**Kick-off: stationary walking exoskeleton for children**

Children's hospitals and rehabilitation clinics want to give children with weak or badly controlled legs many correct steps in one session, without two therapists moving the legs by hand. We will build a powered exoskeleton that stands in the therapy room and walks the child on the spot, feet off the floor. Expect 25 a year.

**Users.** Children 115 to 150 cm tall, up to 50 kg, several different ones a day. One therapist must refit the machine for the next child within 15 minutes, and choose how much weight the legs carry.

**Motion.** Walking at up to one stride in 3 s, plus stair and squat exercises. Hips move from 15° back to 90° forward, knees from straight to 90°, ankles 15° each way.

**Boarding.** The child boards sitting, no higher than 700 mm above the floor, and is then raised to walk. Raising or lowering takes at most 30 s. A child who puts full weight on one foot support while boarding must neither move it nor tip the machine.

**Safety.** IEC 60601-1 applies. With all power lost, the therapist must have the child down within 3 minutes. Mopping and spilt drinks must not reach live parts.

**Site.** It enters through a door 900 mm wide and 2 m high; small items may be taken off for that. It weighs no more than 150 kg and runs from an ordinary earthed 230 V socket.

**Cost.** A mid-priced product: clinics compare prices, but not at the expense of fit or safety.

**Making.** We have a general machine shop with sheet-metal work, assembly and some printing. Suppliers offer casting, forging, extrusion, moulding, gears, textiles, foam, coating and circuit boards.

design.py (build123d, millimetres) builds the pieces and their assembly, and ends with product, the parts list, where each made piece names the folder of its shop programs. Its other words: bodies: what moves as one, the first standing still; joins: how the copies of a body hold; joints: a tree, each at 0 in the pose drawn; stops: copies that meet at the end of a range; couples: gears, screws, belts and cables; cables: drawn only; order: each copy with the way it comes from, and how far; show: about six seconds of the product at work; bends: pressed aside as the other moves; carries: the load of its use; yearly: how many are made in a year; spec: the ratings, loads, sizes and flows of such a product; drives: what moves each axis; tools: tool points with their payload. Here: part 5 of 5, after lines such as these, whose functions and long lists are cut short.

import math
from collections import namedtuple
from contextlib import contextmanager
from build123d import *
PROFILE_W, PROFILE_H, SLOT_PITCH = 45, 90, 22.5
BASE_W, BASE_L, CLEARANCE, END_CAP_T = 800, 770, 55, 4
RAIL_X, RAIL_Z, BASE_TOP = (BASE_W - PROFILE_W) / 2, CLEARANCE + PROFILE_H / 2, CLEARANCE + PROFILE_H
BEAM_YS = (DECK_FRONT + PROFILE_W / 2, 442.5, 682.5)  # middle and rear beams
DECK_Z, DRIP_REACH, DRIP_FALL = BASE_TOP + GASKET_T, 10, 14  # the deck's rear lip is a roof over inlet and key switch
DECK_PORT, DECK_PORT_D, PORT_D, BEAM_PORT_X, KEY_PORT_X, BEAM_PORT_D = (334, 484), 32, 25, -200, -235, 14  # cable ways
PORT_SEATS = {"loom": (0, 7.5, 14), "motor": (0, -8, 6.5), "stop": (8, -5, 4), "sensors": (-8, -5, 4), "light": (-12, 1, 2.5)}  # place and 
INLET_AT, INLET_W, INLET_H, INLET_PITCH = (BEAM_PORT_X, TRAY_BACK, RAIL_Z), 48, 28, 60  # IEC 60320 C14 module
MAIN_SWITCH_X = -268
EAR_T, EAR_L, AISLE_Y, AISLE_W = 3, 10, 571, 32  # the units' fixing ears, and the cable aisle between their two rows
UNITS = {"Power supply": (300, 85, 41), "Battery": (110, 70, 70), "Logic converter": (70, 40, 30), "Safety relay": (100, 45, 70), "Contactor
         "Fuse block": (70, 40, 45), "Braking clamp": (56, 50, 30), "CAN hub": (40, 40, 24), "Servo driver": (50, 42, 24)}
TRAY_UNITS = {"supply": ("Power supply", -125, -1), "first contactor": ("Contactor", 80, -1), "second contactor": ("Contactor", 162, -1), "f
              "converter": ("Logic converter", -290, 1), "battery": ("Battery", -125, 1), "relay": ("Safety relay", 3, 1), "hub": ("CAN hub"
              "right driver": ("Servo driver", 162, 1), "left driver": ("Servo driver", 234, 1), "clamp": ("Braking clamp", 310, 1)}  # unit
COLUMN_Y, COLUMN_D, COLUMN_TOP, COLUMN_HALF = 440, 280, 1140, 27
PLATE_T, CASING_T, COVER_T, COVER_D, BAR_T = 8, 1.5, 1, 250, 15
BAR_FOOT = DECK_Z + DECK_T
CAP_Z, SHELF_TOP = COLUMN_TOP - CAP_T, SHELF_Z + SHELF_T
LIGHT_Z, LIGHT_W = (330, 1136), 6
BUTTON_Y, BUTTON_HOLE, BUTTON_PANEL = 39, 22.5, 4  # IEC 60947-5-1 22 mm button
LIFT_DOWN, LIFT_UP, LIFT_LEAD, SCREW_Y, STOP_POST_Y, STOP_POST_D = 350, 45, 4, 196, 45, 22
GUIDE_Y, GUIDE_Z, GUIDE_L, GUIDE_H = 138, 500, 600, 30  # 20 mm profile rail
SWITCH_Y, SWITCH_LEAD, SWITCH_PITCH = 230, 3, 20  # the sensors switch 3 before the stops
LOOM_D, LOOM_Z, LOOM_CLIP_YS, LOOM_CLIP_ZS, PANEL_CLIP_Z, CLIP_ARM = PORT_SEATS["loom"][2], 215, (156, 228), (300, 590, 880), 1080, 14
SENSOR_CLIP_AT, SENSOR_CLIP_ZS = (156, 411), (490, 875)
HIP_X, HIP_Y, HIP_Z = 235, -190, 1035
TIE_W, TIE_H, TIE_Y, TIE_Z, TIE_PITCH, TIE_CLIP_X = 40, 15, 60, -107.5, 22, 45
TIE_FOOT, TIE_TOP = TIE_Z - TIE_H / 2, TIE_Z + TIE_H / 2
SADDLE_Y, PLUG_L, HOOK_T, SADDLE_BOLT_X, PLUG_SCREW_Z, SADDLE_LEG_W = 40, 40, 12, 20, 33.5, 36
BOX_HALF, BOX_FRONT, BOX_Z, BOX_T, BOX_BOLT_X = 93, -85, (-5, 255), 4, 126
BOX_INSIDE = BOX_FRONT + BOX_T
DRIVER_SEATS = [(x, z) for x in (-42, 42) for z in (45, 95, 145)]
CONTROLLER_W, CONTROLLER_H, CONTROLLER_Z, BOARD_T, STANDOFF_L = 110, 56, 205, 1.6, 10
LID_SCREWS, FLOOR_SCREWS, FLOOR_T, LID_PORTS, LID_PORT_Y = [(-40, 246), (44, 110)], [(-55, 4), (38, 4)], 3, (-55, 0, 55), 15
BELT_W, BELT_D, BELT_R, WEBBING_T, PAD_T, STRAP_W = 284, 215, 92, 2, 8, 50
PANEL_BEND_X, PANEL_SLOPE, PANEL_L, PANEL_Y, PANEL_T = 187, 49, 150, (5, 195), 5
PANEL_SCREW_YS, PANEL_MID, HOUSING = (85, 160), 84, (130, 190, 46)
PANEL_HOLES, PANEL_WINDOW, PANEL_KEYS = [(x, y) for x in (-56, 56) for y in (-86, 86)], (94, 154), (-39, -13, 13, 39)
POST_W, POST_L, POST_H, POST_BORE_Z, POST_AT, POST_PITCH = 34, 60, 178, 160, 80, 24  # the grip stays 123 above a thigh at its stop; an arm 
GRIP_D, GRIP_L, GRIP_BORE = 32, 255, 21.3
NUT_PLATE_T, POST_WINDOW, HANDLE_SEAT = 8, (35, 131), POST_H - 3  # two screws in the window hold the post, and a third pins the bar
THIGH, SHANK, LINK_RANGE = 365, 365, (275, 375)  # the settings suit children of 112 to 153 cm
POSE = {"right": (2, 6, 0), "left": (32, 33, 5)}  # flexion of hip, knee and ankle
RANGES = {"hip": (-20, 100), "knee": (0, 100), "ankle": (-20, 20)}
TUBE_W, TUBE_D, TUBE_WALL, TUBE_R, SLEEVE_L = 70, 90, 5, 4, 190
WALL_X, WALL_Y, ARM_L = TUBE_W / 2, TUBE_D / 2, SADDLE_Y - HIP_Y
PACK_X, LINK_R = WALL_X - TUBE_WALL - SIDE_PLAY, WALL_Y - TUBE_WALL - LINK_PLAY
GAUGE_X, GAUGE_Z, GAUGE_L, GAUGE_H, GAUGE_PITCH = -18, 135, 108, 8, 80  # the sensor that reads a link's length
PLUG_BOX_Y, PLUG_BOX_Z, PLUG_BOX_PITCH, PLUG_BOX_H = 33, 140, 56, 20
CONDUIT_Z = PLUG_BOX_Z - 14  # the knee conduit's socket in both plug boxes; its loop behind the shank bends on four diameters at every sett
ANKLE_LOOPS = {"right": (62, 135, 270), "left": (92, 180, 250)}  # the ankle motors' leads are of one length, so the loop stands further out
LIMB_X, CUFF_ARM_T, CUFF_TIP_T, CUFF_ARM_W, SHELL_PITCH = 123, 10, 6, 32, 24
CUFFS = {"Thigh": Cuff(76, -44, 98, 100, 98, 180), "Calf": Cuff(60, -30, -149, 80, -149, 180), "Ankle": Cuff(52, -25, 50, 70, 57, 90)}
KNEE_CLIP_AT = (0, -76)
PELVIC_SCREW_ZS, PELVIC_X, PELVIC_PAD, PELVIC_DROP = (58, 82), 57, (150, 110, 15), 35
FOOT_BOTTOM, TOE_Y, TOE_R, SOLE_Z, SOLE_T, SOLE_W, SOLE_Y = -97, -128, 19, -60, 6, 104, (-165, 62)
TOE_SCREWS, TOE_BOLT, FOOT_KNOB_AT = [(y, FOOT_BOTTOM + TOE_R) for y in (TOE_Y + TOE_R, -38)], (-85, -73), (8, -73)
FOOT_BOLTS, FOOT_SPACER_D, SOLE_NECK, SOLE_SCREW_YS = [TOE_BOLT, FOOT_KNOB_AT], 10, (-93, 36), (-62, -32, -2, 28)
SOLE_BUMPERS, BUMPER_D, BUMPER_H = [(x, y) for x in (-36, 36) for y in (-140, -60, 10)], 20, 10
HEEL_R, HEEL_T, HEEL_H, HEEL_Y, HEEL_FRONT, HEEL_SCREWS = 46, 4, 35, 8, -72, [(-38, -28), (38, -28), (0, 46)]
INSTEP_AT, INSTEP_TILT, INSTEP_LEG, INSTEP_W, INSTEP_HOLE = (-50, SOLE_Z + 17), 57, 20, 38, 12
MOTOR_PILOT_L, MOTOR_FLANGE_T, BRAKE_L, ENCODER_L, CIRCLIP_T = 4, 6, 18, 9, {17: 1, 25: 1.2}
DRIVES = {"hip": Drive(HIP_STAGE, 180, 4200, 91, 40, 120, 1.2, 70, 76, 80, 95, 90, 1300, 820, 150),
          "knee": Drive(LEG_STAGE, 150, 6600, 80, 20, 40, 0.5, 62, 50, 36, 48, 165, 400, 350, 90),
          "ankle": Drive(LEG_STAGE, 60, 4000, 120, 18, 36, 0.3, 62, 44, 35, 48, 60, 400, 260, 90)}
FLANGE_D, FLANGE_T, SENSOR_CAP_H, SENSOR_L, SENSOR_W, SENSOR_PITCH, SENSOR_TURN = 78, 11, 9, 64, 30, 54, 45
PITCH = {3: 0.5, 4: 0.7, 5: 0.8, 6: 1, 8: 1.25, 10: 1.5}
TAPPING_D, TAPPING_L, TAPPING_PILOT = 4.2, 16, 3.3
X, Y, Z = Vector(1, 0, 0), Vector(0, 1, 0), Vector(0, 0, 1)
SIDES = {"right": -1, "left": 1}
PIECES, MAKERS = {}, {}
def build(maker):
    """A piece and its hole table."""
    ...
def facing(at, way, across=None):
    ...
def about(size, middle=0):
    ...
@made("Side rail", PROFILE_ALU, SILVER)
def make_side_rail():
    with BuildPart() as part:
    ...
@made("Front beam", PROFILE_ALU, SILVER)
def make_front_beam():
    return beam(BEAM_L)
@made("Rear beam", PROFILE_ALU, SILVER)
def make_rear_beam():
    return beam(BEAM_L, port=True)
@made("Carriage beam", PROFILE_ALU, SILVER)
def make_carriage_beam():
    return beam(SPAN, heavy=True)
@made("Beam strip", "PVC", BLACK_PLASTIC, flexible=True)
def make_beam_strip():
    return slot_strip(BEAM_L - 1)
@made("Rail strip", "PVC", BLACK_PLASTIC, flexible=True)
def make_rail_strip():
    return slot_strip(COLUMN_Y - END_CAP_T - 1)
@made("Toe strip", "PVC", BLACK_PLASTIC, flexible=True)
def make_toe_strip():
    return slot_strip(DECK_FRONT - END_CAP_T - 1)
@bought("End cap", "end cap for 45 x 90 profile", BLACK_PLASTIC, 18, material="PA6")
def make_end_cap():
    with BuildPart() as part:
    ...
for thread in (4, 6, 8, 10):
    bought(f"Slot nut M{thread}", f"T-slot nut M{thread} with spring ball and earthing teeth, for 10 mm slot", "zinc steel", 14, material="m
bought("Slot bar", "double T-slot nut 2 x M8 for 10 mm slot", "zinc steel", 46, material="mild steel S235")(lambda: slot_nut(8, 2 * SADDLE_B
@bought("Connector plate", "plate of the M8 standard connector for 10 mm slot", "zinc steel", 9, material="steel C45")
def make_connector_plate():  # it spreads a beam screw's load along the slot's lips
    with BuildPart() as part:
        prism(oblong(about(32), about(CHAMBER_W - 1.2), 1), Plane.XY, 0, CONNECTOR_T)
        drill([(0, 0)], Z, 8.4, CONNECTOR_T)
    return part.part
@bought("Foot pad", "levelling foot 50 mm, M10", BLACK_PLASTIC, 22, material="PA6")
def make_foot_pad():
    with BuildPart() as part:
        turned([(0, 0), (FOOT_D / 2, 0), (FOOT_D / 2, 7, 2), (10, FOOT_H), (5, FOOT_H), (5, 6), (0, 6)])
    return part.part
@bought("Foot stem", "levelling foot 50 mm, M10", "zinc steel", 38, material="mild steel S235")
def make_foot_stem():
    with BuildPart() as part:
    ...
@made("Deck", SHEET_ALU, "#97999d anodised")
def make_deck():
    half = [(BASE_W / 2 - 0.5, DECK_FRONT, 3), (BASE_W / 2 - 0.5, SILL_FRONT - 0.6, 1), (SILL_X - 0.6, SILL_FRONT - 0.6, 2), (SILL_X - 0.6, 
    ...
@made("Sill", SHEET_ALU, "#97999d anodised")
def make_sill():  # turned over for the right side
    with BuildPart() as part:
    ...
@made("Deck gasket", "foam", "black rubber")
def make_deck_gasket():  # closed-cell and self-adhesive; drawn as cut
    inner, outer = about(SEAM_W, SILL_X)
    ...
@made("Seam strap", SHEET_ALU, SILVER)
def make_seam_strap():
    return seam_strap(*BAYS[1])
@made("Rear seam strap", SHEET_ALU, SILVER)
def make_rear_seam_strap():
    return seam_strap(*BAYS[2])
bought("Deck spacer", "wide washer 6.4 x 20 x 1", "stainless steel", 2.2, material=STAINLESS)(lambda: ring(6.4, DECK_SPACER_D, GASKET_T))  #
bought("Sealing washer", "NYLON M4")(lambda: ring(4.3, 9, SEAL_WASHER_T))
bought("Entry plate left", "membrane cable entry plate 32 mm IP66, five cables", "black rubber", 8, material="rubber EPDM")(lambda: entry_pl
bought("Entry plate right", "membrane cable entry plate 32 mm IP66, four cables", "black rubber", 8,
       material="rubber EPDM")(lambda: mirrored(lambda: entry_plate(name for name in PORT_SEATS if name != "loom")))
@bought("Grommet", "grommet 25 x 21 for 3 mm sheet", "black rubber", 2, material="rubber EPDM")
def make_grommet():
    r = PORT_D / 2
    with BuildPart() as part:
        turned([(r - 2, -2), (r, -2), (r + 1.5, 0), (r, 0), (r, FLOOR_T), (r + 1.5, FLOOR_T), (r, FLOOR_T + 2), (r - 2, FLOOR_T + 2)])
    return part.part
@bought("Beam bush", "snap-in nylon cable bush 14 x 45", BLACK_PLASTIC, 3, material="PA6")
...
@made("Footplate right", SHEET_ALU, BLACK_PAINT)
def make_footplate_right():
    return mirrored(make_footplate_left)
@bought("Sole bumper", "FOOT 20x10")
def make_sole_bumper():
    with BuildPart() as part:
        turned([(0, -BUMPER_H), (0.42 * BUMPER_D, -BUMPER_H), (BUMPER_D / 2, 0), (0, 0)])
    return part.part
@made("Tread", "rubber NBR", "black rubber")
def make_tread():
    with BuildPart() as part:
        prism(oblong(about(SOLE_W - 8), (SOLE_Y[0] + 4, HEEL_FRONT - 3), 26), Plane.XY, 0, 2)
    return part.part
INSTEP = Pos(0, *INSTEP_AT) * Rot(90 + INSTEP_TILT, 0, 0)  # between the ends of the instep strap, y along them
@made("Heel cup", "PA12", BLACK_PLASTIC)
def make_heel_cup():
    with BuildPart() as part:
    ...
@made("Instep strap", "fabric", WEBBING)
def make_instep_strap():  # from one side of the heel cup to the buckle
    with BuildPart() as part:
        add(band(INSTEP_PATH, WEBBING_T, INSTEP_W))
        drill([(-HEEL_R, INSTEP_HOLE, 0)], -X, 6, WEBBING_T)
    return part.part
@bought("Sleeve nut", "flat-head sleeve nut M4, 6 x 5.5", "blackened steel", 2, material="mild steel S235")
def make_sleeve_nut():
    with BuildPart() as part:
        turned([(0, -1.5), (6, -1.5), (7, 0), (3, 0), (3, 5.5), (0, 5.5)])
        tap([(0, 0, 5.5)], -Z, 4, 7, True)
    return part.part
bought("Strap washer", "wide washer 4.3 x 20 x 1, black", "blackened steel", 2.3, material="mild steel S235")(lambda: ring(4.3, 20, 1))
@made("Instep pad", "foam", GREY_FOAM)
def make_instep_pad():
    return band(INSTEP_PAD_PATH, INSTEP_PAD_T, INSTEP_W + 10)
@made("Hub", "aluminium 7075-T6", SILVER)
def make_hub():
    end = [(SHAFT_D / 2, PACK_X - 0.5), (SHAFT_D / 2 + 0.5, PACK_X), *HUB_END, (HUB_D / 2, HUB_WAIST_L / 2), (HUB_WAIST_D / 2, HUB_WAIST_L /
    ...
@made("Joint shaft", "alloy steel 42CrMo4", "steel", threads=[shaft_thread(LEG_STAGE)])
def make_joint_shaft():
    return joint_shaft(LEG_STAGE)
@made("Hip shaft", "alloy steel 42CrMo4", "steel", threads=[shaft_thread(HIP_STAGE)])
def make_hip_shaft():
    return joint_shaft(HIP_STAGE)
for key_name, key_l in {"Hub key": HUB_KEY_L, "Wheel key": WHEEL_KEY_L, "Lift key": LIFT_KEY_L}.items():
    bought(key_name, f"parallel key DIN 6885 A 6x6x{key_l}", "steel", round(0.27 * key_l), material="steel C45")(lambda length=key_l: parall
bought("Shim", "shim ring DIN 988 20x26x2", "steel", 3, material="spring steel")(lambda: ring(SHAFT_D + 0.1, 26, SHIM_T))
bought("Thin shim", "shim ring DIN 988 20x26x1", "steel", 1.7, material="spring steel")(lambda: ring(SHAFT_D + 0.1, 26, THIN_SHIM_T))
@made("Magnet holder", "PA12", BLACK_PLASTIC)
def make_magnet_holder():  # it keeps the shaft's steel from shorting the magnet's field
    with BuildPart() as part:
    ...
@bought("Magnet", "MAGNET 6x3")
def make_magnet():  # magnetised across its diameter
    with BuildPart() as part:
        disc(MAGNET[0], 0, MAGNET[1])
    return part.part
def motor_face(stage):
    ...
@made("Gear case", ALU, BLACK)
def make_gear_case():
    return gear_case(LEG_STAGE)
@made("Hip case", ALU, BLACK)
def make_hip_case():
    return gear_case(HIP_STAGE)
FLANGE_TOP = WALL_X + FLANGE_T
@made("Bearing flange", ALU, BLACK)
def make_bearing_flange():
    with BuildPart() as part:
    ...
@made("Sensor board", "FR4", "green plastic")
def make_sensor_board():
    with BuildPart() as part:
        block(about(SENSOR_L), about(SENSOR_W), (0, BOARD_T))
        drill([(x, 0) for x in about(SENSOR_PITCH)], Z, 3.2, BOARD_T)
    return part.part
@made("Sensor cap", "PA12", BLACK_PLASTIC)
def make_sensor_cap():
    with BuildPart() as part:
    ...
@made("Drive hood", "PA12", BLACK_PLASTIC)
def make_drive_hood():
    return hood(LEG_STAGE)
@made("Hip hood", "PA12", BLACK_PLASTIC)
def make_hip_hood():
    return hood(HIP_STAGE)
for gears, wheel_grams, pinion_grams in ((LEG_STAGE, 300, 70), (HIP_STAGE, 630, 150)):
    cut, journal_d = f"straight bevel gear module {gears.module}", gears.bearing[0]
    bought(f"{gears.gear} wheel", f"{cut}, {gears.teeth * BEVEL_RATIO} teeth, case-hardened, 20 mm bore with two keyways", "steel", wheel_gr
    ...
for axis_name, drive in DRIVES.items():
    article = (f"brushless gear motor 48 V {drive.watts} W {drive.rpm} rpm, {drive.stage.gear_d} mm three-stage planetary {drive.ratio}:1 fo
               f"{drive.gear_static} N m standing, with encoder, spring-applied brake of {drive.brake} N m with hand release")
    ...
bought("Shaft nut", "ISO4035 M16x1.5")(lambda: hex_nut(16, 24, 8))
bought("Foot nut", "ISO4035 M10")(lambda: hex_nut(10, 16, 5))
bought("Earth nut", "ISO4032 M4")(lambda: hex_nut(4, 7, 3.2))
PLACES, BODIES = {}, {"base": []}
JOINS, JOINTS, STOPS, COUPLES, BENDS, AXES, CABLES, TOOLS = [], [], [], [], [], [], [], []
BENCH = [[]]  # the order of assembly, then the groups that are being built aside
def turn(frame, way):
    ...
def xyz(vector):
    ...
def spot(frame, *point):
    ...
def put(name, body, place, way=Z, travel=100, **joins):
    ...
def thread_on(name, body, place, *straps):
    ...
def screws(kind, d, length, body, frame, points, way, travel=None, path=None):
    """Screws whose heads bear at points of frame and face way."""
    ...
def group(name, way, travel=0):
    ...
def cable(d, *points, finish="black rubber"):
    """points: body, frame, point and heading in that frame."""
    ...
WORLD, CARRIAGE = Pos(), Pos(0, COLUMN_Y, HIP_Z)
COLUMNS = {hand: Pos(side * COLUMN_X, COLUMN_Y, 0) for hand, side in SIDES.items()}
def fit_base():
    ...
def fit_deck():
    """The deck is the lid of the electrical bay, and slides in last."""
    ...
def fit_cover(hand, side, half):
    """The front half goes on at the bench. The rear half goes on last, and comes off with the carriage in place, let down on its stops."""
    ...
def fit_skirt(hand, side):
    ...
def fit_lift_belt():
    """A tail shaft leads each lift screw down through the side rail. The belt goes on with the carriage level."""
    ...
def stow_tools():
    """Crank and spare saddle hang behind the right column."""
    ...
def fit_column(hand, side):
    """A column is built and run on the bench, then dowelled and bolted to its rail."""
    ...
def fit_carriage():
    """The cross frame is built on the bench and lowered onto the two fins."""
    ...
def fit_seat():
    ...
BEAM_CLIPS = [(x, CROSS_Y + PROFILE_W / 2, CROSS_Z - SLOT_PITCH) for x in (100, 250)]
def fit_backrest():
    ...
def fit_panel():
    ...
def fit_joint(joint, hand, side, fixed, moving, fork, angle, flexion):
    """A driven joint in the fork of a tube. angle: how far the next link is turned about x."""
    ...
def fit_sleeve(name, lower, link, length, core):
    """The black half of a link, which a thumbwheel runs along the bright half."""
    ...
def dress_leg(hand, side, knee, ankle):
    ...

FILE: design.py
def fit_footplate(hand, side, foot):
    body, out, up, sole = f"{hand} foot", X * side, turn(foot, Z), foot * Pos(-side * LIMB_X, 0, SOLE_Z)
    instep, halves = foot * Pos(-side * LIMB_X, 0, 0) * INSTEP, []
    with group(f"{hand} footplate", [turn(foot, Z * -20), turn(foot, Y * -250)]):
        plate = put(f"Footplate {hand}", body, foot)
        put("Tread", body, sole, up, glue=plate)
        for x, y in SOLE_BUMPERS:
            put("Sole bumper", body, sole * Pos(x, y, -SOLE_T), -up, 20, glue=plate)
        with group(f"{hand} heel cup", up, 100):
            put("Heel cup", body, sole)
            for half in (instep, instep * Rot(0, 180, 0)):
                wall, away = half * facing((-HEEL_R, INSTEP_HOLE, 0), -X), turn(half, -X)
                put("Sleeve nut", body, wall * Pos(0, 0, -HEEL_T), -away, 20)
                halves.append(put("Instep strap", body, half, away, 30))
                put("Strap washer", body, wall * Pos(0, 0, WEBBING_T), away, 20)
                screws("Button", 4, 8, body, wall, [(0, 0, WEBBING_T + 1)], Z)
            thread_on("Instep buckle", body, instep * facing((0, INSTEP_LEG + HEEL_R + WEBBING_T, 0), Y, X), *halves)
            put("Instep pad", body, instep, turn(instep, -Z), glue=halves[0])  # self-adhesive hook-and-loop tape
        screws("Tapping", TAPPING_D, TAPPING_L, body, sole, [(x, y, -SOLE_T) for x, y in HEEL_SCREWS], -Z)
        put("Sole block", body, foot * Pos(-side * SOLE_BLOCK_X, 0, 0), -up, 40)
        screws("Countersunk", 5, 16, body, foot, [(-side * SOLE_BLOCK_X, y, SOLE_Z) for y in SOLE_SCREW_YS], Z)
    screws("Cap", 6, 80, body, foot, [(side * PACK_X, *TOE_BOLT)], out)
    put("Foot knob", body, foot * facing((side * PACK_X, *FOOT_KNOB_AT), out), out)
    TOOLS.append({"on": plate, "at": spot(sole, 0, -40, 0), "payload_kg": 3})  # for a child's 8 kg leg, which lies in the cuffs 0.3 m from the hip


def fit_handle(hand, body, post):
    root = post * Pos(0, POST_L / 2, POST_BORE_Z)
    put("Nut plate", body, post * Pos(0, 0, -TUBE_WALL), Y, ARM_L)
    put("Handle post", body, post)
    screws("Cap", 6, 50, body, post, [(0, y, POST_WINDOW[0]) for y in about(POST_PITCH)], Z, path=[Z * 54, X * 60])
    with group(f"{hand} handle", -Y, 80):
        bar = put("Handle bar", body, root)
        put("Grip", body, root * HANDLE_TIP * facing((0, 0, 0), -Y), turn(HANDLE_TIP, -Y), GRIP_L + 20, press=bar)
        put("Handle plug", body, root * facing((0, 0, 0), Y), Y, 20, press=bar)
    screws("Cap", 6, 40, body, post, [(0, 0, HANDLE_SEAT)], Z)


def fit_leg(hand, side):
    hip, knee, ankle = POSE[hand]
    arm_body, thigh_top, thigh_end, shank_top, shank_end, foot_body = (f"{hand} {part}" for part in ("hip arm", "thigh", "thigh sleeve", "shank", "shank sleeve", "foot"))
    arm = CARRIAGE * Pos(side * HIP_X, HIP_Y, 0) * Rot(-90, 0, 0)
    with group(f"{hand} leg", -Y, 250):
        put("Hip arm", arm_body, arm)
        fit_handle(hand, arm_body, CARRIAGE * Pos(side * HIP_X, HIP_Y + POST_AT, WALL_Y))
        thigh, core = fit_joint("hip", hand, side, arm_body, thigh_top, arm, 90 - hip, hip)
        knee_fork = fit_sleeve(thigh_top, thigh_end, thigh, THIGH, core)
        shank, core = fit_joint("knee", hand, side, thigh_end, shank_top, knee_fork, knee, knee)
        ankle_fork = fit_sleeve(shank_top, shank_end, shank, SHANK, core)
        foot, _ = fit_joint("ankle", hand, side, shank_end, foot_body, ankle_fork, -ankle, ankle)
    for way in (-1, 1):
        for y in about(2 * PLUG_SCREW_Z):
            screws("Button", 8, 20, arm_body, arm, [(way * WALL_X, y, ARM_L - PLUG_L / 2)], X * way, path=[X * way * 24, turn(arm, Y * y * 4)])
    shell = put(f"Pelvic shell {hand}", arm_body, arm, X * -side, 40)
    screws("Cap", 5, 20, arm_body, arm, [(-side * (WALL_X + 15), 0, z) for z in PELVIC_SCREW_ZS], X * -side)
    put("Pelvic pad", arm_body, arm * Pos(-side * (PELVIC_X + 6 + PELVIC_PAD[2] / 2), PELVIC_DROP, 0), X * -side, 30, glue=shell)
    return arm, knee_fork, ankle_fork, foot


# The controller lowers the carriage only with hips and knees bent, and only while a panel key is held.
JOINTS.append({"name": "lift", "type": "slide", "on": "base", "moves": "carriage", "at": spot(CARRIAGE, 0, GUIDE_Y, 0), "axis": xyz(Z), "range": [-LIFT_DOWN, LIFT_UP],
               "after": {f"{hand} {joint}": 90 - POSE[hand][k] for hand in SIDES for k, joint in enumerate(("hip", "knee"))}})
fit_base()
LIFT_MOTORS = [fit_column(*side) for side in SIDES.items()]
AXES.append({"joint": "lift", "by": LIFT_MOTORS[1], "rated": 2000, "peak": 3000, "speed": 15, "brake": False})  # the force is that of both columns' motors, which are belted together and turn self-locking screws; one is named
fit_carriage()
fit_lift_belt()
LEGS = {hand: fit_leg(hand, side) for hand, side in SIDES.items()}
for hand_name, (_, knee_frame, ankle_frame, foot_frame) in LEGS.items():
    dress_leg(hand_name, SIDES[hand_name], knee_frame, ankle_frame)
    fit_footplate(hand_name, SIDES[hand_name], foot_frame)
fit_backrest()
fit_seat()
fit_panel()
for hand_side in SIDES.items():
    fit_skirt(*hand_side)
    fit_cover(*hand_side, 1)
fit_deck()
stow_tools()

# ======== Cables ========
# Red and blue cables are single cores, the plus and the return of a 48 V circuit. A black one stands for all its cores.
# Each ends in a keyed plug that is not drawn
POLES = ("red plastic", "blue plastic")
SOCKET_X, SOCKET_Y, SOCKET_Z = 35.5, BOX_FRONT + STANDOFF_L + BOARD_T + 3, 19.5  # the controller's four sockets


def plug_of(role, x=0):
    """A plug of a unit on the tray, x along the aisle from the unit's middle, with the way that its cable leaves."""
    name, u, row = TRAY_UNITS[role]
    return by(u + x, AISLE_Y + row * (AISLE_W / 2 + 10), CLEARANCE + UNITS[name][2] - 4, Y * -row)


def arriving(point):
    return *point[:3], -Vector(point[3])


def by(x, y, z, way, frame=WORLD, body="base"):
    return body, frame, (x, y, z), way


def quarter(start, end):
    """Two points of a cable, with the middle of the quarter circle between them."""
    (p, u), (q, v) = ((Vector(at), Vector(way)) for *_, at, way in (start, end))
    return [start, (*start[:2], (p + q) / 2 + (u - v) * (q - p).length * (2 - math.sqrt(2)) / 4, u + v), end]


def along_aisle(*plugs):
    """Where a cable runs in the aisle between two plugs."""
    (x0, _, z0), (x1, _, z1) = (plug[2] for plug in plugs)
    way, reach = math.copysign(1, x1 - x0), AISLE_W / 2 + 14
    if abs(x1 - x0) < 2 * reach + 3 * abs(z1 - z0) + 10:
        return [by((x0 + x1) / 2, AISLE_Y, (z0 + z1) / 2, (x1 - x0, 0, z1 - z0))]
    return [by(x0 + way * reach, AISLE_Y, z0, X * way), by(x1 - way * reach, AISLE_Y, z1, X * way)]


def patch(d, start, end, **colour):
    cable(d, plug_of(*start), *along_aisle(plug_of(*start), plug_of(*end)), arriving(plug_of(*end)), **colour)


def up_the_column(hand, seat, plug=None):
    """From the aisle through the sill, the skirt and the motor shelf."""
    side, (u, v, _), shift = SIDES[hand], PORT_SEATS[seat], BUTTON_Y + 6
    x, y = side * (DECK_PORT[0] + u), DECK_PORT[1] + v
    corner = by(x, y + 42, RAIL_Z, -Y)
    return [*([plug, *along_aisle(plug, corner)] if plug else []), *quarter(corner, by(x, y, DECK_Z - 4, Z)), by(x, y, BAR_FOOT + 3, Z),
            by(side * u, shift + v, BAR_FOOT + 100, Z, COLUMNS[hand]), by(side * u, shift + v, SHELF_TOP + 2, Z, COLUMNS[hand])]

def wire_loom():
    """One sleeve holds the two leg circuits, the controller's logic and CAN leads and, as far as the top clip, the panel's."""
    left, on_carriage = COLUMNS["left"], lambda x, y, z, way: by(x, y, z, way, CARRIAGE, "carriage")
    eye, face, aisle = LOOM_D / 2 + 1.5, BOX_INSIDE + UNITS["Servo driver"][2], AISLE_Y + 6
    foot, head = by(290, aisle, RAIL_Z, X), on_carriage(0, LID_PORT_Y, 20, Z)
    on_edge = [by(EDGE_X - CLIP_ARM, COLUMN_D + eye, z, Z, left) for z in LOOM_CLIP_ZS]
    for k, colour in enumerate(2 * POLES):
        cable(3.6, plug_of("fuses", 4 * k - 5), foot, finish=colour)
    for tail in (plug_of("relay", 20), plug_of("hub"), plug_of("hub", -9), plug_of("converter", -12), plug_of("converter", -22)):
        cable(4, tail, along_aisle(tail, foot)[0], foot)
    corner, *through_sill = up_the_column("left", "loom")[:4]
    on_plate = [by(COLUMN_HALF - eye, y, LOOM_Z, Y, left) for y in (LOOM_CLIP_YS[0] - 6, COVER_D - 5)]
    cable(LOOM_D, *quarter(foot, corner), *through_sill, by(-14, 80, LOOM_Z - 10, (3, 3, 2), left), on_plate[0],
          *quarter(on_plate[1], by(EDGE_X - CLIP_ARM, COLUMN_D + eye, LOOM_Z + 44, Z, left)), *on_edge)
    cable(LOOM_D, on_edge[-1], by(12, COLUMN_D + 65, 1030, (0, -1, 3), left), by(-43, COLUMN_D + 10, 1100, (-2, -3, 0), left),  # a free loop from the clip at half the lift's height
          on_carriage(305, 150, 5, (-1, -2, 0)), *(on_carriage(u + w, v + 1 + eye, z - CLIP_ARM, -X) for u, v, z in BEAM_CLIPS[::-1] for w in (5, -5)),
          on_carriage(30, 113, -28, (-3, -2, -2)), *quarter(on_carriage(0, 58, -50, -Y), on_carriage(0, LID_PORT_Y, -7, Z)), head)
    panel = left * Pos(0, 0, COLUMN_TOP) * PANEL * Pos(0, 0, -PANEL_T)
    cable(4, on_edge[-1], by(EDGE_X - 2, COLUMN_D + 4, 980, Z, left), by(EDGE_X - CLIP_ARM, COLUMN_D + 3.5, PANEL_CLIP_Z - 5, Z, left), by(EDGE_X - CLIP_ARM, COLUMN_D + 3.5, PANEL_CLIP_Z + 5, Z, left),
          by(42, COLUMN_D + 6, 1110, X, left), by(120, 220, 1115, (1, -2, 0), left), by(-HOUSING[0] / 2 - 4, 50, -22, X, panel), by(-PANEL_WINDOW[0] / 2, 50, -22, X, panel))
    for x in about(2 * SOCKET_X):  # the loom's upper tails: logic rail with run and ready, and CAN
        cable(4, head, on_carriage(x / 4, -20, 150, Z), on_carriage(x, SOCKET_Y, CONTROLLER_Z - SOCKET_Z, -Y))
    for side in (-1, 1):  # and each leg's circuit, which is looped through its three drivers
        heights = [z for x, z in DRIVER_SEATS if x > 0]
        for x, colour in zip((side * 33, side * 38), POLES):
            cable(3.6, head, on_carriage(x / 2, -18, heights[0] + 8, (side, -2, 0)), on_carriage(x, face, heights[0] - 4, -Y), finish=colour)
            for lower, upper in zip(heights, heights[1:]):
                cable(3.6, on_carriage(x, face, lower + 12, Y), on_carriage(x, face + 17, lower + 29, Z), on_carriage(x, face, upper - 4, -Y), finish=colour)


def wire_base():
    x, y, z = INLET_AT
    plug = facing((-560, 800, 18), -X, Y)
    put("Mains plug", "base", plug)  # the C13 connector at the cord's other end is left out
    cable(7, by(x - 9, y - 14, z, Y), by(x - 9, y + 15, z, Y), by(x - 50, y + 85, 20, (-3, 0, -1)), by(-400, 820, 4, (-2, -1, 0)), by(-480, 760, 4, -X), by(0, 0, 0, Z, plug))
    cable(6, by(x, y - 40, z, -Y), by(x, 655, z, -Y), arriving(plug_of("supply", -75)))
    cable(3, by(MAIN_SWITCH_X + 10, y - 26, z, X), by(KEY_PORT_X, 712, z, -Y), by(KEY_PORT_X, 600, z, -Y), by(-200, AISLE_Y, 112, (3, 0, 1)), arriving(plug_of("battery", -42)))
    cable(2.5, by(x + INLET_W / 2, 740, z, X), by(EARTH_AT[0] - 12, EARTH_AT[1], CLEARANCE + 4, -Z), finish="green plastic")
    bond = by(BOND_AT[0] - 12, BOND_AT[1], CLEARANCE + 4, Z)
    cable(2.5, bond, by(FRAME_BOND_X - 16, BEAM_YS[2] + PROFILE_W / 2 + 3.5, RAIL_Z, X), finish="green plastic")
    cable(2.5, bond, by(-80, 750, 90, X), by(150, 748, 75, X), by(180, 740, 100, Z), by(150, 722, 120, -X), by(-30, 722, 120, -X), by(-43, 728, 131, (0, 1, 2)),
          by(DECK_BOND_AT[0] - 16, DECK_BOND_AT[1], DECK_Z - 3, X), finish="green plastic")
    for start, end in [(("battery", 32), ("first contactor", -18)), (("first contactor", 14), ("second contactor", -14)), (("second contactor", 14), ("fuses", -24))]:
        patch(5.5, start, end, finish=POLES[0])
    patch(5.5, ("battery", 40), ("fuses", -18), finish=POLES[1])
    for d, (source, u), (load, v) in [(5.5, ("supply", -64), ("battery", -6)), (3, ("fuses", 12), ("clamp", 0)), (2.5, ("fuses", -13), ("right driver", 12)), (2.5, ("fuses", 21), ("left driver", -2))]:
        for k, colour in enumerate(POLES):
            patch(d, (source, u + k * (d + 1)), (load, v + k * (d + 1)), finish=colour)
    for start, end in [(("converter", 12), ("relay", -40)), (("converter", 0), ("hub", -4)), (("relay", 30), ("first contactor", 0)),
                       (("relay", 40), ("second contactor", 0)), (("hub", 4), ("right driver", -14)), (("hub", 8), ("left driver", -14))]:
        patch(3, start, end)
    patch(5, ("battery", -32), ("converter", 24))
    for hand, side in SIDES.items():
        column = COLUMNS[hand]
        lead = lambda seat, *plug: (PORT_SEATS[seat][2], *up_the_column(hand, seat, plug_of(*plug)))
        on_plate = lambda y, z, way: by(side * (COLUMN_HALF - 3.5), y, z, way, column)
        cable(*lead("motor", f"{hand} driver", -8), by(0, SCREW_Y - 130, SHELF_TOP + 28, Y, column))
        cable(*lead("stop", "relay", side * 12), by(side * 14, 26, 480, Z, column), by(side * 14, 26, 1000, Z, column), by(0, BUTTON_Y, COLUMN_TOP - 42, Z, column))
        cable(*lead("light", "converter", 12 - side * 6)[:-2], by(-side * (COLUMN_HALF + COVER_T + LIGHT_W / 2), 6, LIGHT_Z[0], Z, column))
        cable(*lead("sensors", f"{hand} driver", 8), by(side * 10, 70, 405, (1, 3, 3), column), *(on_plate(y, SENSOR_CLIP_AT[1] + CLIP_ARM, Y) for y in (GUIDE_Y, SCREW_Y)),
              on_plate(SWITCH_Y - 1, SENSOR_CLIP_ZS[0] - 25, Z), on_plate(SWITCH_Y - 1, SWITCH_ZS[0] - 16, Z))
        cable(4, on_plate(SWITCH_Y - 1, SWITCH_ZS[0] + 16, Z), on_plate(SWITCH_Y - 1, SWITCH_ZS[1] - 16, Z))
    panel = COLUMNS["left"] * Pos(0, 0, COLUMN_TOP) * PANEL * Pos(0, 0, -PANEL_T)
    for u in (pin for key in PANEL_KEYS for pin in about(2.5, key)):
        cable(1, by(u, 8 - HOUSING[1] / 2, -14, Y, panel), by(u, -PANEL_WINDOW[1] / 2, -14, Y, panel))


def wire_leg(hand, side):
    arm, knee, ankle, _ = LEGS[hand]
    on_carriage = lambda x, y, z, way: by(side * x, y, z, (side * way[0], *way[1:]), CARRIAGE, "carriage")
    on_arm, on_thigh, on_shank, below_knee = ((lambda x, y, z, way, frame=frame, body=f"{hand} {body}": by(side * x, y, z, (side * way[0], *way[1:]), frame, body)) for frame, body in
                                              ((arm, "hip arm"), (knee, "thigh sleeve"), (ankle, "shank sleeve"), (ankle * Pos(0, 0, SHANK), "shank")))
    seat_x, face, port, box_x = DRIVER_SEATS[-1][0], BOX_INSIDE + UNITS["Servo driver"][2], LID_PORTS[2], WALL_X + PLUG_BOX_H / 2
    heights, box_foot, box_back = [z for x, z in DRIVER_SEATS if x > 0], about(PLUG_BOX_PITCH + 14, PLUG_BOX_Z)[0], PLUG_BOX_Y + 10
    back, ahead, down, up = (0, 1, 0), (0, -1, 0), (0, 0, -1), (0, 0, 1)
    cable(5, on_carriage(SOCKET_X, SOCKET_Y, CONTROLLER_Z + SOCKET_Z, back), on_carriage(24, face + 24, 185, down), on_carriage(24, face, heights[2] + 12, ahead))
    for upper, lower in zip(heights[1:], heights):
        cable(5, on_carriage(24, face, upper - 4, back), on_carriage(24, face + 21, upper - 25, down), on_carriage(24, face, lower + 4, ahead))

    def from_driver(k, u, v):
        return [on_carriage(seat_x + 8 + u, face, heights[k] + 5, back), on_carriage(port + u, LID_PORT_Y + v, 5, down), on_carriage(port + u, LID_PORT_Y + v, -12, down)]

    def to_sensor(on, edge):
        return [on(-FLANGE_TOP - 3.4, edge * y, 0, (0, -edge, 0)) for y in (FLANGE_D / 2 + 2, 14)]

    def to_motor(on, drive):
        end = motor_face(drive.stage) + drive.gear_l + drive.motor_l + BRAKE_L + ENCODER_L / 2
        return on(drive.stage.apex_z, drive.stage.motor_d / 2 - 2, end, ahead)

    cable(8, *from_driver(0, 4, -4.5), on_arm(-60, 105, 205, (1, 0, 0)), on_arm(25, 85, 208, (2, -1, 1)), to_motor(on_arm, DRIVES["hip"]))
    cable(3, *from_driver(0, -4, -6), on_arm(-75, 110, 130, (1, 0, -2)), on_arm(-48, 75, 25, (0, -1, -2)), *to_sensor(on_arm, 1))
    for k, (u, z) in enumerate(((5, PLUG_BOX_Z + 24), (-4, PLUG_BOX_Z + 12))):  # from the clip on, free loops that are long enough for 100 of hip flexion
        cable(7, *from_driver(k + 1, u, 4), on_carriage(port + 6 - 8 * k, 8, -90, down), on_carriage(TIE_CLIP_X + CLIP_ARM + 3.5 - 7 * k, TIE_Y, TIE_FOOT - 8.5, back),
              on_carriage(170 - 6 * k, 185, -95 - 9 * k, (3, 1, 0)), on_carriage(248 - 9 * k, 180, -165, (0, -1, -3)), on_carriage(258 - 9 * k, 100, -265 - 6 * k, (0, -2, -1)),
              on_thigh(box_x, box_back, z, ahead))
    loop_x, loop_y, loop_z = ANKLE_LOOPS[hand]
    cable(7, on_thigh(box_x, box_back, PLUG_BOX_Z, back), on_thigh(loop_x, loop_y, 60, (0, 1, -4)), on_shank(loop_x, loop_y, loop_z, down), on_shank(box_x, box_back, PLUG_BOX_Z + 24, ahead))
    eye = (PACK_X + 6.5, KNEE_CLIP_AT[0], KNEE_CLIP_AT[1] + CLIP_ARM)
    cable(10, on_thigh(box_x, box_back, CONDUIT_Z, back), on_thigh(72, 88, 78, (1, 0, -2)), on_thigh(104, 25, 22, (0, -3, -1)), on_thigh(80, -52, -30, (-3, 0, -4)),
          below_knee(*eye, back), below_knee(44, 100, -165, down), on_shank(box_x, box_back, CONDUIT_Z, ahead))
    for on, drive, cuff in ((on_thigh, DRIVES["knee"], CUFFS["Thigh"]), (on_shank, DRIVES["ankle"], CUFFS["Ankle"])):
        over = cuff.arm_z + CUFF_ARM_W / 2 + 12  # the sensor's lead passes above the cuff's arm
        cable(6, on(WALL_X + PLUG_BOX_H, PLUG_BOX_Y, PLUG_BOX_Z - 4, (1, 0, 0)), on(78, PLUG_BOX_Y + 12, 163, (-1, 1, 4)), to_motor(on, drive))
        cable(3, on(box_x, box_back, box_foot + 10, back), on(20, 60, over, (-1, 0, 0)), on(-24, 60, over, (-1, 0, 0)), on(-39, 44, over, ahead), on(-39, -28, over, ahead),
              on(-39, -43, over - 16, down), on(-46, -56, 16, down), *to_sensor(on, -1))
        cable(2.5, on(box_x, PLUG_BOX_Y, box_foot, down), on(36, 50, 88, (-1, 0, 0)), on(side * GAUGE_X + 7, WALL_Y + GAUGE_H / 2, 88, (-1, 0, 0)))


wire_base()
wire_loom()
for hand_side in SIDES.items():
    wire_leg(*hand_side)


def stance(right, left, lift=LIFT_UP - 10):
    angles = {"right": right, "left": left}
    return {"lift": lift, **{f"{hand} {joint}": angles[hand][k] - POSE[hand][k] for hand in SIDES for k, joint in enumerate(RANGES)}}

def copies(name):
    """Every copy of a piece in its place; a bought part's threads go on the parts list."""
    shape, bores = build(MAKERS[name])
    threads = [{"male": b.kind == "stud", "d": b.d, "pitch": PITCH[b.d], "from": xyz(b.at), "to": xyz(b.at + b.way * b.depth)} for b in bores if b.kind in ("tap", "stud")]
    if threads and "bought" in PIECES[name]:
        PIECES[name]["threads"] = threads
    return [place * shape for place in PLACES[name]]


if __name__ == "__main__":
    assembly = Compound(children=[
        *copies("Side rail"),  # Side rail
        *copies("Front beam"),  # Front beam
        *copies("Rear beam"),  # Rear beam
        *copies("Carriage beam"),  # Carriage beam
        *copies("Beam strip"),  # Beam strip
        *copies("Rail strip"),  # Rail strip
        *copies("Toe strip"),  # Toe strip
        *copies("End cap"),  # End cap
        *copies("Slot nut M4"),  # Slot nut M4
        *copies("Slot nut M6"),  # Slot nut M6
        *copies("Slot nut M8"),  # Slot nut M8
        *copies("Slot nut M10"),  # Slot nut M10
        *copies("Slot bar"),  # Slot bar
        *copies("Connector plate"),  # Connector plate
        *copies("Foot pad"),  # Foot pad
        *copies("Foot stem"),  # Foot stem
        *copies("Deck"),  # Deck
        *copies("Sill"),  # Sill
        *copies("Deck gasket"),  # Deck gasket
        *copies("Seam strap"),  # Seam strap
        *copies("Rear seam strap"),  # Rear seam strap
        *copies("Deck spacer"),  # Deck spacer
        *copies("Sealing washer"),  # Sealing washer
        *copies("Entry plate left"),  # Entry plate left
        *copies("Entry plate right"),  # Entry plate right
        *copies("Grommet"),  # Grommet
        *copies("Beam bush"),  # Beam bush
        *copies("Tray"),  # Tray
        *copies("Power supply"),  # Power supply
        *copies("Battery"),  # Battery
        *copies("Logic converter"),  # Logic converter
        *copies("Safety relay"),  # Safety relay
        *copies("Contactor"),  # Contactor
        *copies("Fuse block"),  # Fuse block
        *copies("Braking clamp"),  # Braking clamp
        *copies("CAN hub"),  # CAN hub
        *copies("Servo driver"),  # Servo driver
        *copies("Mains inlet"),  # Mains inlet
        *copies("Mains plug"),  # Mains plug
        *copies("Toothed washer"),  # Toothed washer
        *copies("Slot washer"),  # Slot washer
        *copies("Cable clip 4"),  # Cable clip 4
        *copies("Cable clip 10"),  # Cable clip 10
        *copies("Cable clip 14"),  # Cable clip 14
        *copies("Earth tag"),  # Earth tag
        *copies("Column plate left"),  # Column plate left
        *copies("Column plate right"),  # Column plate right
        *copies("Column casing"),  # Column casing
        *copies("Front bar"),  # Front bar
        *copies("Front cover"),  # Front cover
        *copies("Column cover left"),  # Column cover left
        *copies("Column cover right"),  # Column cover right
        *copies("Slot lip"),  # Slot lip
        *copies("Slot rib"),  # Slot rib
        *copies("Column skirt left"),  # Column skirt left
        *copies("Column skirt right"),  # Column skirt right
        *copies("Column cap"),  # Column cap
        *copies("Motor shelf"),  # Motor shelf
        *copies("Stop post"),  # Stop post
        *copies("Guide rail"),  # Guide rail
        *copies("Guide block"),  # Guide block
        *copies("Lift bearing inner ring"),  # Lift bearing inner ring
        *copies("Lift bearing outer ring"),  # Lift bearing outer ring
        *copies("Steady bearing inner ring"),  # Steady bearing inner ring
        *copies("Steady bearing outer ring"),  # Steady bearing outer ring
        *copies("Tail bearing inner ring"),  # Tail bearing inner ring
        *copies("Tail bearing outer ring"),  # Tail bearing outer ring
        *copies("Joint bearing inner ring"),  # Joint bearing inner ring
        *copies("Joint bearing outer ring"),  # Joint bearing outer ring
        *copies("Hip bearing inner ring"),  # Hip bearing inner ring
        *copies("Hip bearing outer ring"),  # Hip bearing outer ring
        *copies("Bevel pinion bearing inner ring"),  # Bevel pinion bearing inner ring
        *copies("Bevel pinion bearing outer ring"),  # Bevel pinion bearing outer ring
        *copies("Hip pinion bearing inner ring"),  # Hip pinion bearing inner ring
        *copies("Hip pinion bearing outer ring"),  # Hip pinion bearing outer ring
        *copies("Lift screw"),  # Lift screw
        *copies("Lift nut"),  # Lift nut
        *copies("Lift gearmotor"),  # Lift gearmotor
        *copies("Lift output"),  # Lift output
        *copies("Tail coupling"),  # Tail coupling
        *copies("Tail shaft"),  # Tail shaft
        *copies("Tail seal"),  # Tail seal
        *copies("Tail spacer"),  # Tail spacer
        *copies("Lift pulley"),  # Lift pulley
        *copies("Lift belt"),  # Lift belt
        *copies("Pulley housing"),  # Pulley housing
        *copies("Belt guard"),  # Belt guard
        *copies("Hand crank"),  # Hand crank
        *copies("Crank clip"),  # Crank clip
        *copies("Crank plug"),  # Crank plug
        *copies("Limit sensor"),  # Limit sensor
        *copies("Light strip"),  # Light strip
        *copies("Stop button"),  # Stop button
        *copies("Button nut"),  # Button nut
        *copies("Main switch"),  # Main switch
        *copies("Panel bracket"),  # Panel bracket
        *copies("Panel housing"),  # Panel housing
        *copies("Panel hatch"),  # Panel hatch
        *copies("Touch panel"),  # Touch panel
        *copies("Panel key"),  # Panel key
        *copies("Carriage cheek left"),  # Carriage cheek left
        *copies("Carriage cheek right"),  # Carriage cheek right
        *copies("End plate left"),  # End plate left
        *copies("End plate right"),  # End plate right
        *copies("Tie bar"),  # Tie bar
        *copies("Width rod"),  # Width rod
        *copies("Hip saddle"),  # Hip saddle
        *copies("Width nut"),  # Width nut
        *copies("Width bracket"),  # Width bracket
        *copies("Width collar"),  # Width collar
        *copies("Width stop"),  # Width stop
        *copies("Control box"),  # Control box
        *copies("Control floor"),  # Control floor
        *copies("Control lid"),  # Control lid
        *copies("Controller board"),  # Controller board
        *copies("Standoff"),  # Standoff
        *copies("Back plate"),  # Back plate
        *copies("Back cushion"),  # Back cushion
        *copies("Back cover"),  # Back cover
        *copies("Seat plate"),  # Seat plate
        *copies("Seat cushion"),  # Seat cushion
        *copies("Small seat plate"),  # Small seat plate
        *copies("Small seat cushion"),  # Small seat cushion
        *copies("Seat blade"),  # Seat blade
        *copies("Seat arm"),  # Seat arm
        *copies("Seat hanger"),  # Seat hanger
        *copies("Chest belt"),  # Chest belt
        *copies("Waist belt"),  # Waist belt
        *copies("Belt bar"),  # Belt bar
        *copies("Belt washer"),  # Belt washer
        *copies("Trunk pad"),  # Trunk pad
        *copies("Chest buckle"),  # Chest buckle
        *copies("Waist buckle"),  # Waist buckle
        *copies("Cuff buckle"),  # Cuff buckle
        *copies("Instep buckle"),  # Instep buckle
        *copies("Hip arm"),  # Hip arm
        *copies("Handle post"),  # Handle post
        *copies("Handle bar"),  # Handle bar
        *copies("Grip"),  # Grip
        *copies("Handle plug"),  # Handle plug
        *copies("Nut plate"),  # Nut plate
        *copies("Pelvic shell left"),  # Pelvic shell left
        *copies("Pelvic shell right"),  # Pelvic shell right
        *copies("Pelvic pad"),  # Pelvic pad
        *copies("Thigh plate"),  # Thigh plate
        *copies("Shank plate"),  # Shank plate
        *copies("Link core"),  # Link core
        *copies("Link nut"),  # Link nut
        *copies("Slide rail"),  # Slide rail
        *copies("Length sensor"),  # Length sensor
        *copies("Sleeve"),  # Sleeve
        *copies("Yoke"),  # Yoke
        *copies("Thrust washer"),  # Thrust washer
        *copies("Thumbwheel"),  # Thumbwheel
        *copies("Setting screw"),  # Setting screw
        *copies("Wheel pin"),  # Wheel pin
        *copies("Stop pin"),  # Stop pin
        *copies("Beam dowel"),  # Beam dowel
        *copies("Column dowel"),  # Column dowel
        *copies("Lock knob"),  # Lock knob
        *copies("Seat knob"),  # Seat knob
        *copies("Stowage knob"),  # Stowage knob
        *copies("Foot knob"),  # Foot knob
        *copies("Plug box"),  # Plug box
        *copies("Cuff arm"),  # Cuff arm
        *copies("Thread insert"),  # Thread insert
        *copies("Cuff washer"),  # Cuff washer
        *copies("Calf hanger"),  # Calf hanger
        *copies("Thigh shell"),  # Thigh shell
        *copies("Calf shell"),  # Calf shell
        *copies("Ankle shell"),  # Ankle shell
        *copies("Thigh strap"),  # Thigh strap
        *copies("Calf strap"),  # Calf strap
        *copies("Ankle strap"),  # Ankle strap
        *copies("Thigh pad"),  # Thigh pad
        *copies("Calf pad"),  # Calf pad
        *copies("Ankle pad"),  # Ankle pad
        *copies("Foot cheek left"),  # Foot cheek left
        *copies("Foot cheek right"),  # Foot cheek right
        *copies("Toe block"),  # Toe block
        *copies("Foot spacer"),  # Foot spacer
        *copies("Sole block"),  # Sole block
        *copies("Footplate left"),  # Footplate left
        *copies("Footplate right"),  # Footplate right
        *copies("Sole bumper"),  # Sole bumper
        *copies("Tread"),  # Tread
        *copies("Heel cup"),  # Heel cup
        *copies("Instep strap"),  # Instep strap
        *copies("Sleeve nut"),  # Sleeve nut
        *copies("Strap washer"),  # Strap washer
        *copies("Instep pad"),  # Instep pad
        *copies("Hub"),  # Hub
        *copies("Joint shaft"),  # Joint shaft
        *copies("Hip shaft"),  # Hip shaft
        *copies("Hub key"),  # Hub key
        *copies("Wheel key"),  # Wheel key
        *copies("Lift key"),  # Lift key
        *copies("Shim"),  # Shim
        *copies("Thin shim"),  # Thin shim
        *copies("Magnet holder"),  # Magnet holder
        *copies("Magnet"),  # Magnet
        *copies("Gear case"),  # Gear case
        *copies("Hip case"),  # Hip case
        *copies("Bearing flange"),  # Bearing flange
        *copies("Sensor board"),  # Sensor board
        *copies("Sensor cap"),  # Sensor cap
        *copies("Drive hood"),  # Drive hood
        *copies("Hip hood"),  # Hip hood
        *copies("Bevel wheel"),  # Bevel wheel
        *copies("Bevel pinion"),  # Bevel pinion
        *copies("Circlip 17"),  # Circlip 17
        *copies("Hip wheel"),  # Hip wheel
        *copies("Hip pinion"),  # Hip pinion
        *copies("Circlip 25"),  # Circlip 25
        *copies("Hip gearhead"),  # Hip gearhead
        *copies("Hip output"),  # Hip output
        *copies("Hip motor"),  # Hip motor
        *copies("Hip encoder"),  # Hip encoder
        *copies("Hip brake"),  # Hip brake
        *copies("Knee gearhead"),  # Knee gearhead
        *copies("Knee output"),  # Knee output
        *copies("Knee motor"),  # Knee motor
        *copies("Knee encoder"),  # Knee encoder
        *copies("Knee brake"),  # Knee brake
        *copies("Ankle gearhead"),  # Ankle gearhead
        *copies("Ankle output"),  # Ankle output
        *copies("Ankle motor"),  # Ankle motor
        *copies("Ankle encoder"),  # Ankle encoder
        *copies("Ankle brake"),  # Ankle brake
        *copies("Shaft nut"),  # Shaft nut
        *copies("Foot nut"),  # Foot nut
        *copies("Earth nut"),  # Earth nut
        *copies("Button screw M4x8"),  # Button screw M4x8
        *copies("Button screw M8x25"),  # Button screw M8x25
        *copies("Button screw M6x12"),  # Button screw M6x12
        *copies("Button screw M4x10"),  # Button screw M4x10
        *copies("Button screw M3x6"),  # Button screw M3x6
        *copies("Countersunk screw M5x20"),  # Countersunk screw M5x20
        *copies("Cap screw M5x16"),  # Cap screw M5x16
        *copies("Cap screw M5x20"),  # Cap screw M5x20
        *copies("Countersunk screw M6x20"),  # Countersunk screw M6x20
        *copies("Cap screw M5x12"),  # Cap screw M5x12
        *copies("Countersunk screw M8x20"),  # Countersunk screw M8x20
        *copies("Cap screw M3x20"),  # Cap screw M3x20
        *copies("Button screw M3x8"),  # Button screw M3x8
        *copies("Countersunk screw M8x16"),  # Countersunk screw M8x16
        *copies("Cap screw M8x25"),  # Cap screw M8x25
        *copies("Button screw M8x20"),  # Button screw M8x20
        *copies("Cap screw M5x30"),  # Cap screw M5x30
        *copies("Button screw M6x20"),  # Button screw M6x20
        *copies("Grub screw M6x8"),  # Grub screw M6x8
        *copies("Cap screw M6x25"),  # Cap screw M6x25
        *copies("Cap screw M6x20"),  # Cap screw M6x20
        *copies("Button screw M6x16"),  # Button screw M6x16
        *copies("Grub screw M5x8"),  # Grub screw M5x8
        *copies("Cap screw M6x50"),  # Cap screw M6x50
        *copies("Cap screw M6x40"),  # Cap screw M6x40
        *copies("Countersunk screw M5x12"),  # Countersunk screw M5x12
        *copies("Cap screw M5x10"),  # Cap screw M5x10
        *copies("Countersunk screw M5x10"),  # Countersunk screw M5x10
        *copies("Button screw M3x16"),  # Button screw M3x16
        *copies("Countersunk screw M4x12"),  # Countersunk screw M4x12
        *copies("Countersunk screw M6x25"),  # Countersunk screw M6x25
        *copies("Button screw M3x12"),  # Button screw M3x12
        *copies("Hexagon screw M5x16"),  # Hexagon screw M5x16
        *copies("Tapping screw 4.2x16"),  # Tapping screw 4.2x16
        *copies("Cap screw M4x25"),  # Cap screw M4x25
        *copies("Countersunk screw M5x16"),  # Countersunk screw M5x16
        *copies("Cap screw M6x80"),  # Cap screw M6x80
        *copies("Button screw M6x10"),  # Button screw M6x10
        *copies("Button screw M5x16"),  # Button screw M5x16
        *copies("Cap screw M8x12"),  # Cap screw M8x12
        *copies("Button screw M6x30"),  # Button screw M6x30
        *copies("Cap screw M6x55"),  # Cap screw M6x55
        *copies("Countersunk screw M4x16"),  # Countersunk screw M4x16
        *copies("Tapping screw 4.2x19"),  # Tapping screw 4.2x19
    ])

product = {
    "name": "Paediatric gait-training exoskeleton",
    "yearly": 25,
    "pieces": PIECES,
    "bodies": BODIES,
    "joins": JOINS,
    "joints": JOINTS,
    "stops": STOPS,
    "couples": COUPLES,
    "bends": BENDS,

    "drives": AXES,
    "tools": TOOLS,
    # Rails: 230 V 8 A from plug, switched and fused inlet (7 and 6 mm cords) to the supply; earth to its own screw on the tray, and on to frame and deck.
    # 48 V 33 A from the supply to the battery pack, which takes over if the mains fail, so that the child can be seated and lowered.
    # After any other fault the brake levers free the legs, and the hand crank lowers the carriage.
    # The key switch (3 mm) works the pack's output relay: turned off, drives and logic are dead, with or without mains.
    # Drive rail, 48 V, fused 35 A: single cores of 6 mm2 (5.5 mm), the plus through two contactors in series, the return straight to the fuse block.
    # From there, two single cores a circuit: each leg 15 A in 2.5 mm2 (3.6 mm) as far as its last driver, the braking clamp 10 A in 1.5 mm2 (3 mm),
    # each lift driver 5 A in 1 mm2 (2.5 mm). The motors' peaks are 2 x (5.5 + 4.5 + 2) A in the legs and 2 x 3 A in the lift: 30 A in all.
    # Logic rail, 24 V 3 A, from the pack's 3 A fuse (5 mm) by the converter. Fused 1 A: each light strip (2.5 mm), the touch panel (4 mm), the safety relay
    # (3 mm), the CAN hub with the lift drivers' logic (3 mm). Fused 2 A: the controller (4 mm), which makes 3.3 V 0.5 A and feeds the leg drivers' logic.
    # A five-core link (5 mm) takes 24 V, fused 0.75 A, ground, enable and CAN from the controller through the three drivers of each side.
    # Either stop button (4 mm) or the controller's watchdog opens the safety relay, which drops the contactors (3 mm) and the run line (4 mm), and with it
    # the leg drivers' enable: drives off, six brakes on; drivers' logic, encoders and sensors stay alive.
    # CAN runs from the controller down the loom to the hub, and on to both lift drivers (3 mm) and the touch panel (4 mm).
    # The keys for up, down, start and pause: the touch panel's inputs (two 1 mm leads each); up and down also close the lift drivers' enable line.
    # Lift motors with encoders: the two tray drivers (6.5 mm), which share the torque; both trip if they differ by 0.5. Limit sensors: their inputs (4 mm).
    # Each driver limits the current in its motor's cores, 1 mm2 at the hip and 0.75 mm2 elsewhere.
    # Hip motor, brake and encoder: lowest driver of its side (8 mm); the hip's sensor board: that driver's 5 V input (3 mm).
    # Knee motor, brake, encoder, sensor board and the thigh's length sensor: middle driver (7 mm) by the thigh's plug box (6, 3 and 2.5 mm).
    # Ankle motor and brake: top driver by both plug boxes (7 and 6 mm); its encoder and both sensors (3 and 2.5 mm) by the 10 mm conduit over the knee.
    "cables": CABLES,
    "order": BENCH[0],
    "show": [{"move": stance((-11, 10, 8), (24, 4, 0)), "seconds": 0.7},
             {"move": stance((18, 62, -8), (2, 6, 4)), "seconds": 0.8},
             {"move": stance((24, 4, 0), (-11, 10, 8)), "seconds": 0.8},
             {"move": stance((2, 6, 4), (18, 62, -14)), "seconds": 0.8},
             {"move": stance((88, 88, 0), (88, 88, 0), -300), "seconds": 1.8},
             {"move": stance(POSE["right"], POSE["left"], 0), "seconds": 1.6}],
    "carries": [{"on": ["Seat plate-1"], "newtons": 500}, {"on": ["Back plate-1"], "newtons": 500},
                {"on": ["Footplate left-1", "Footplate right-1"], "newtons": 500}, {"on": ["Footplate right-1"], "newtons": 500}],
    "spec": {"grams": 105000, "volts": 230, "watts": 1600},
}
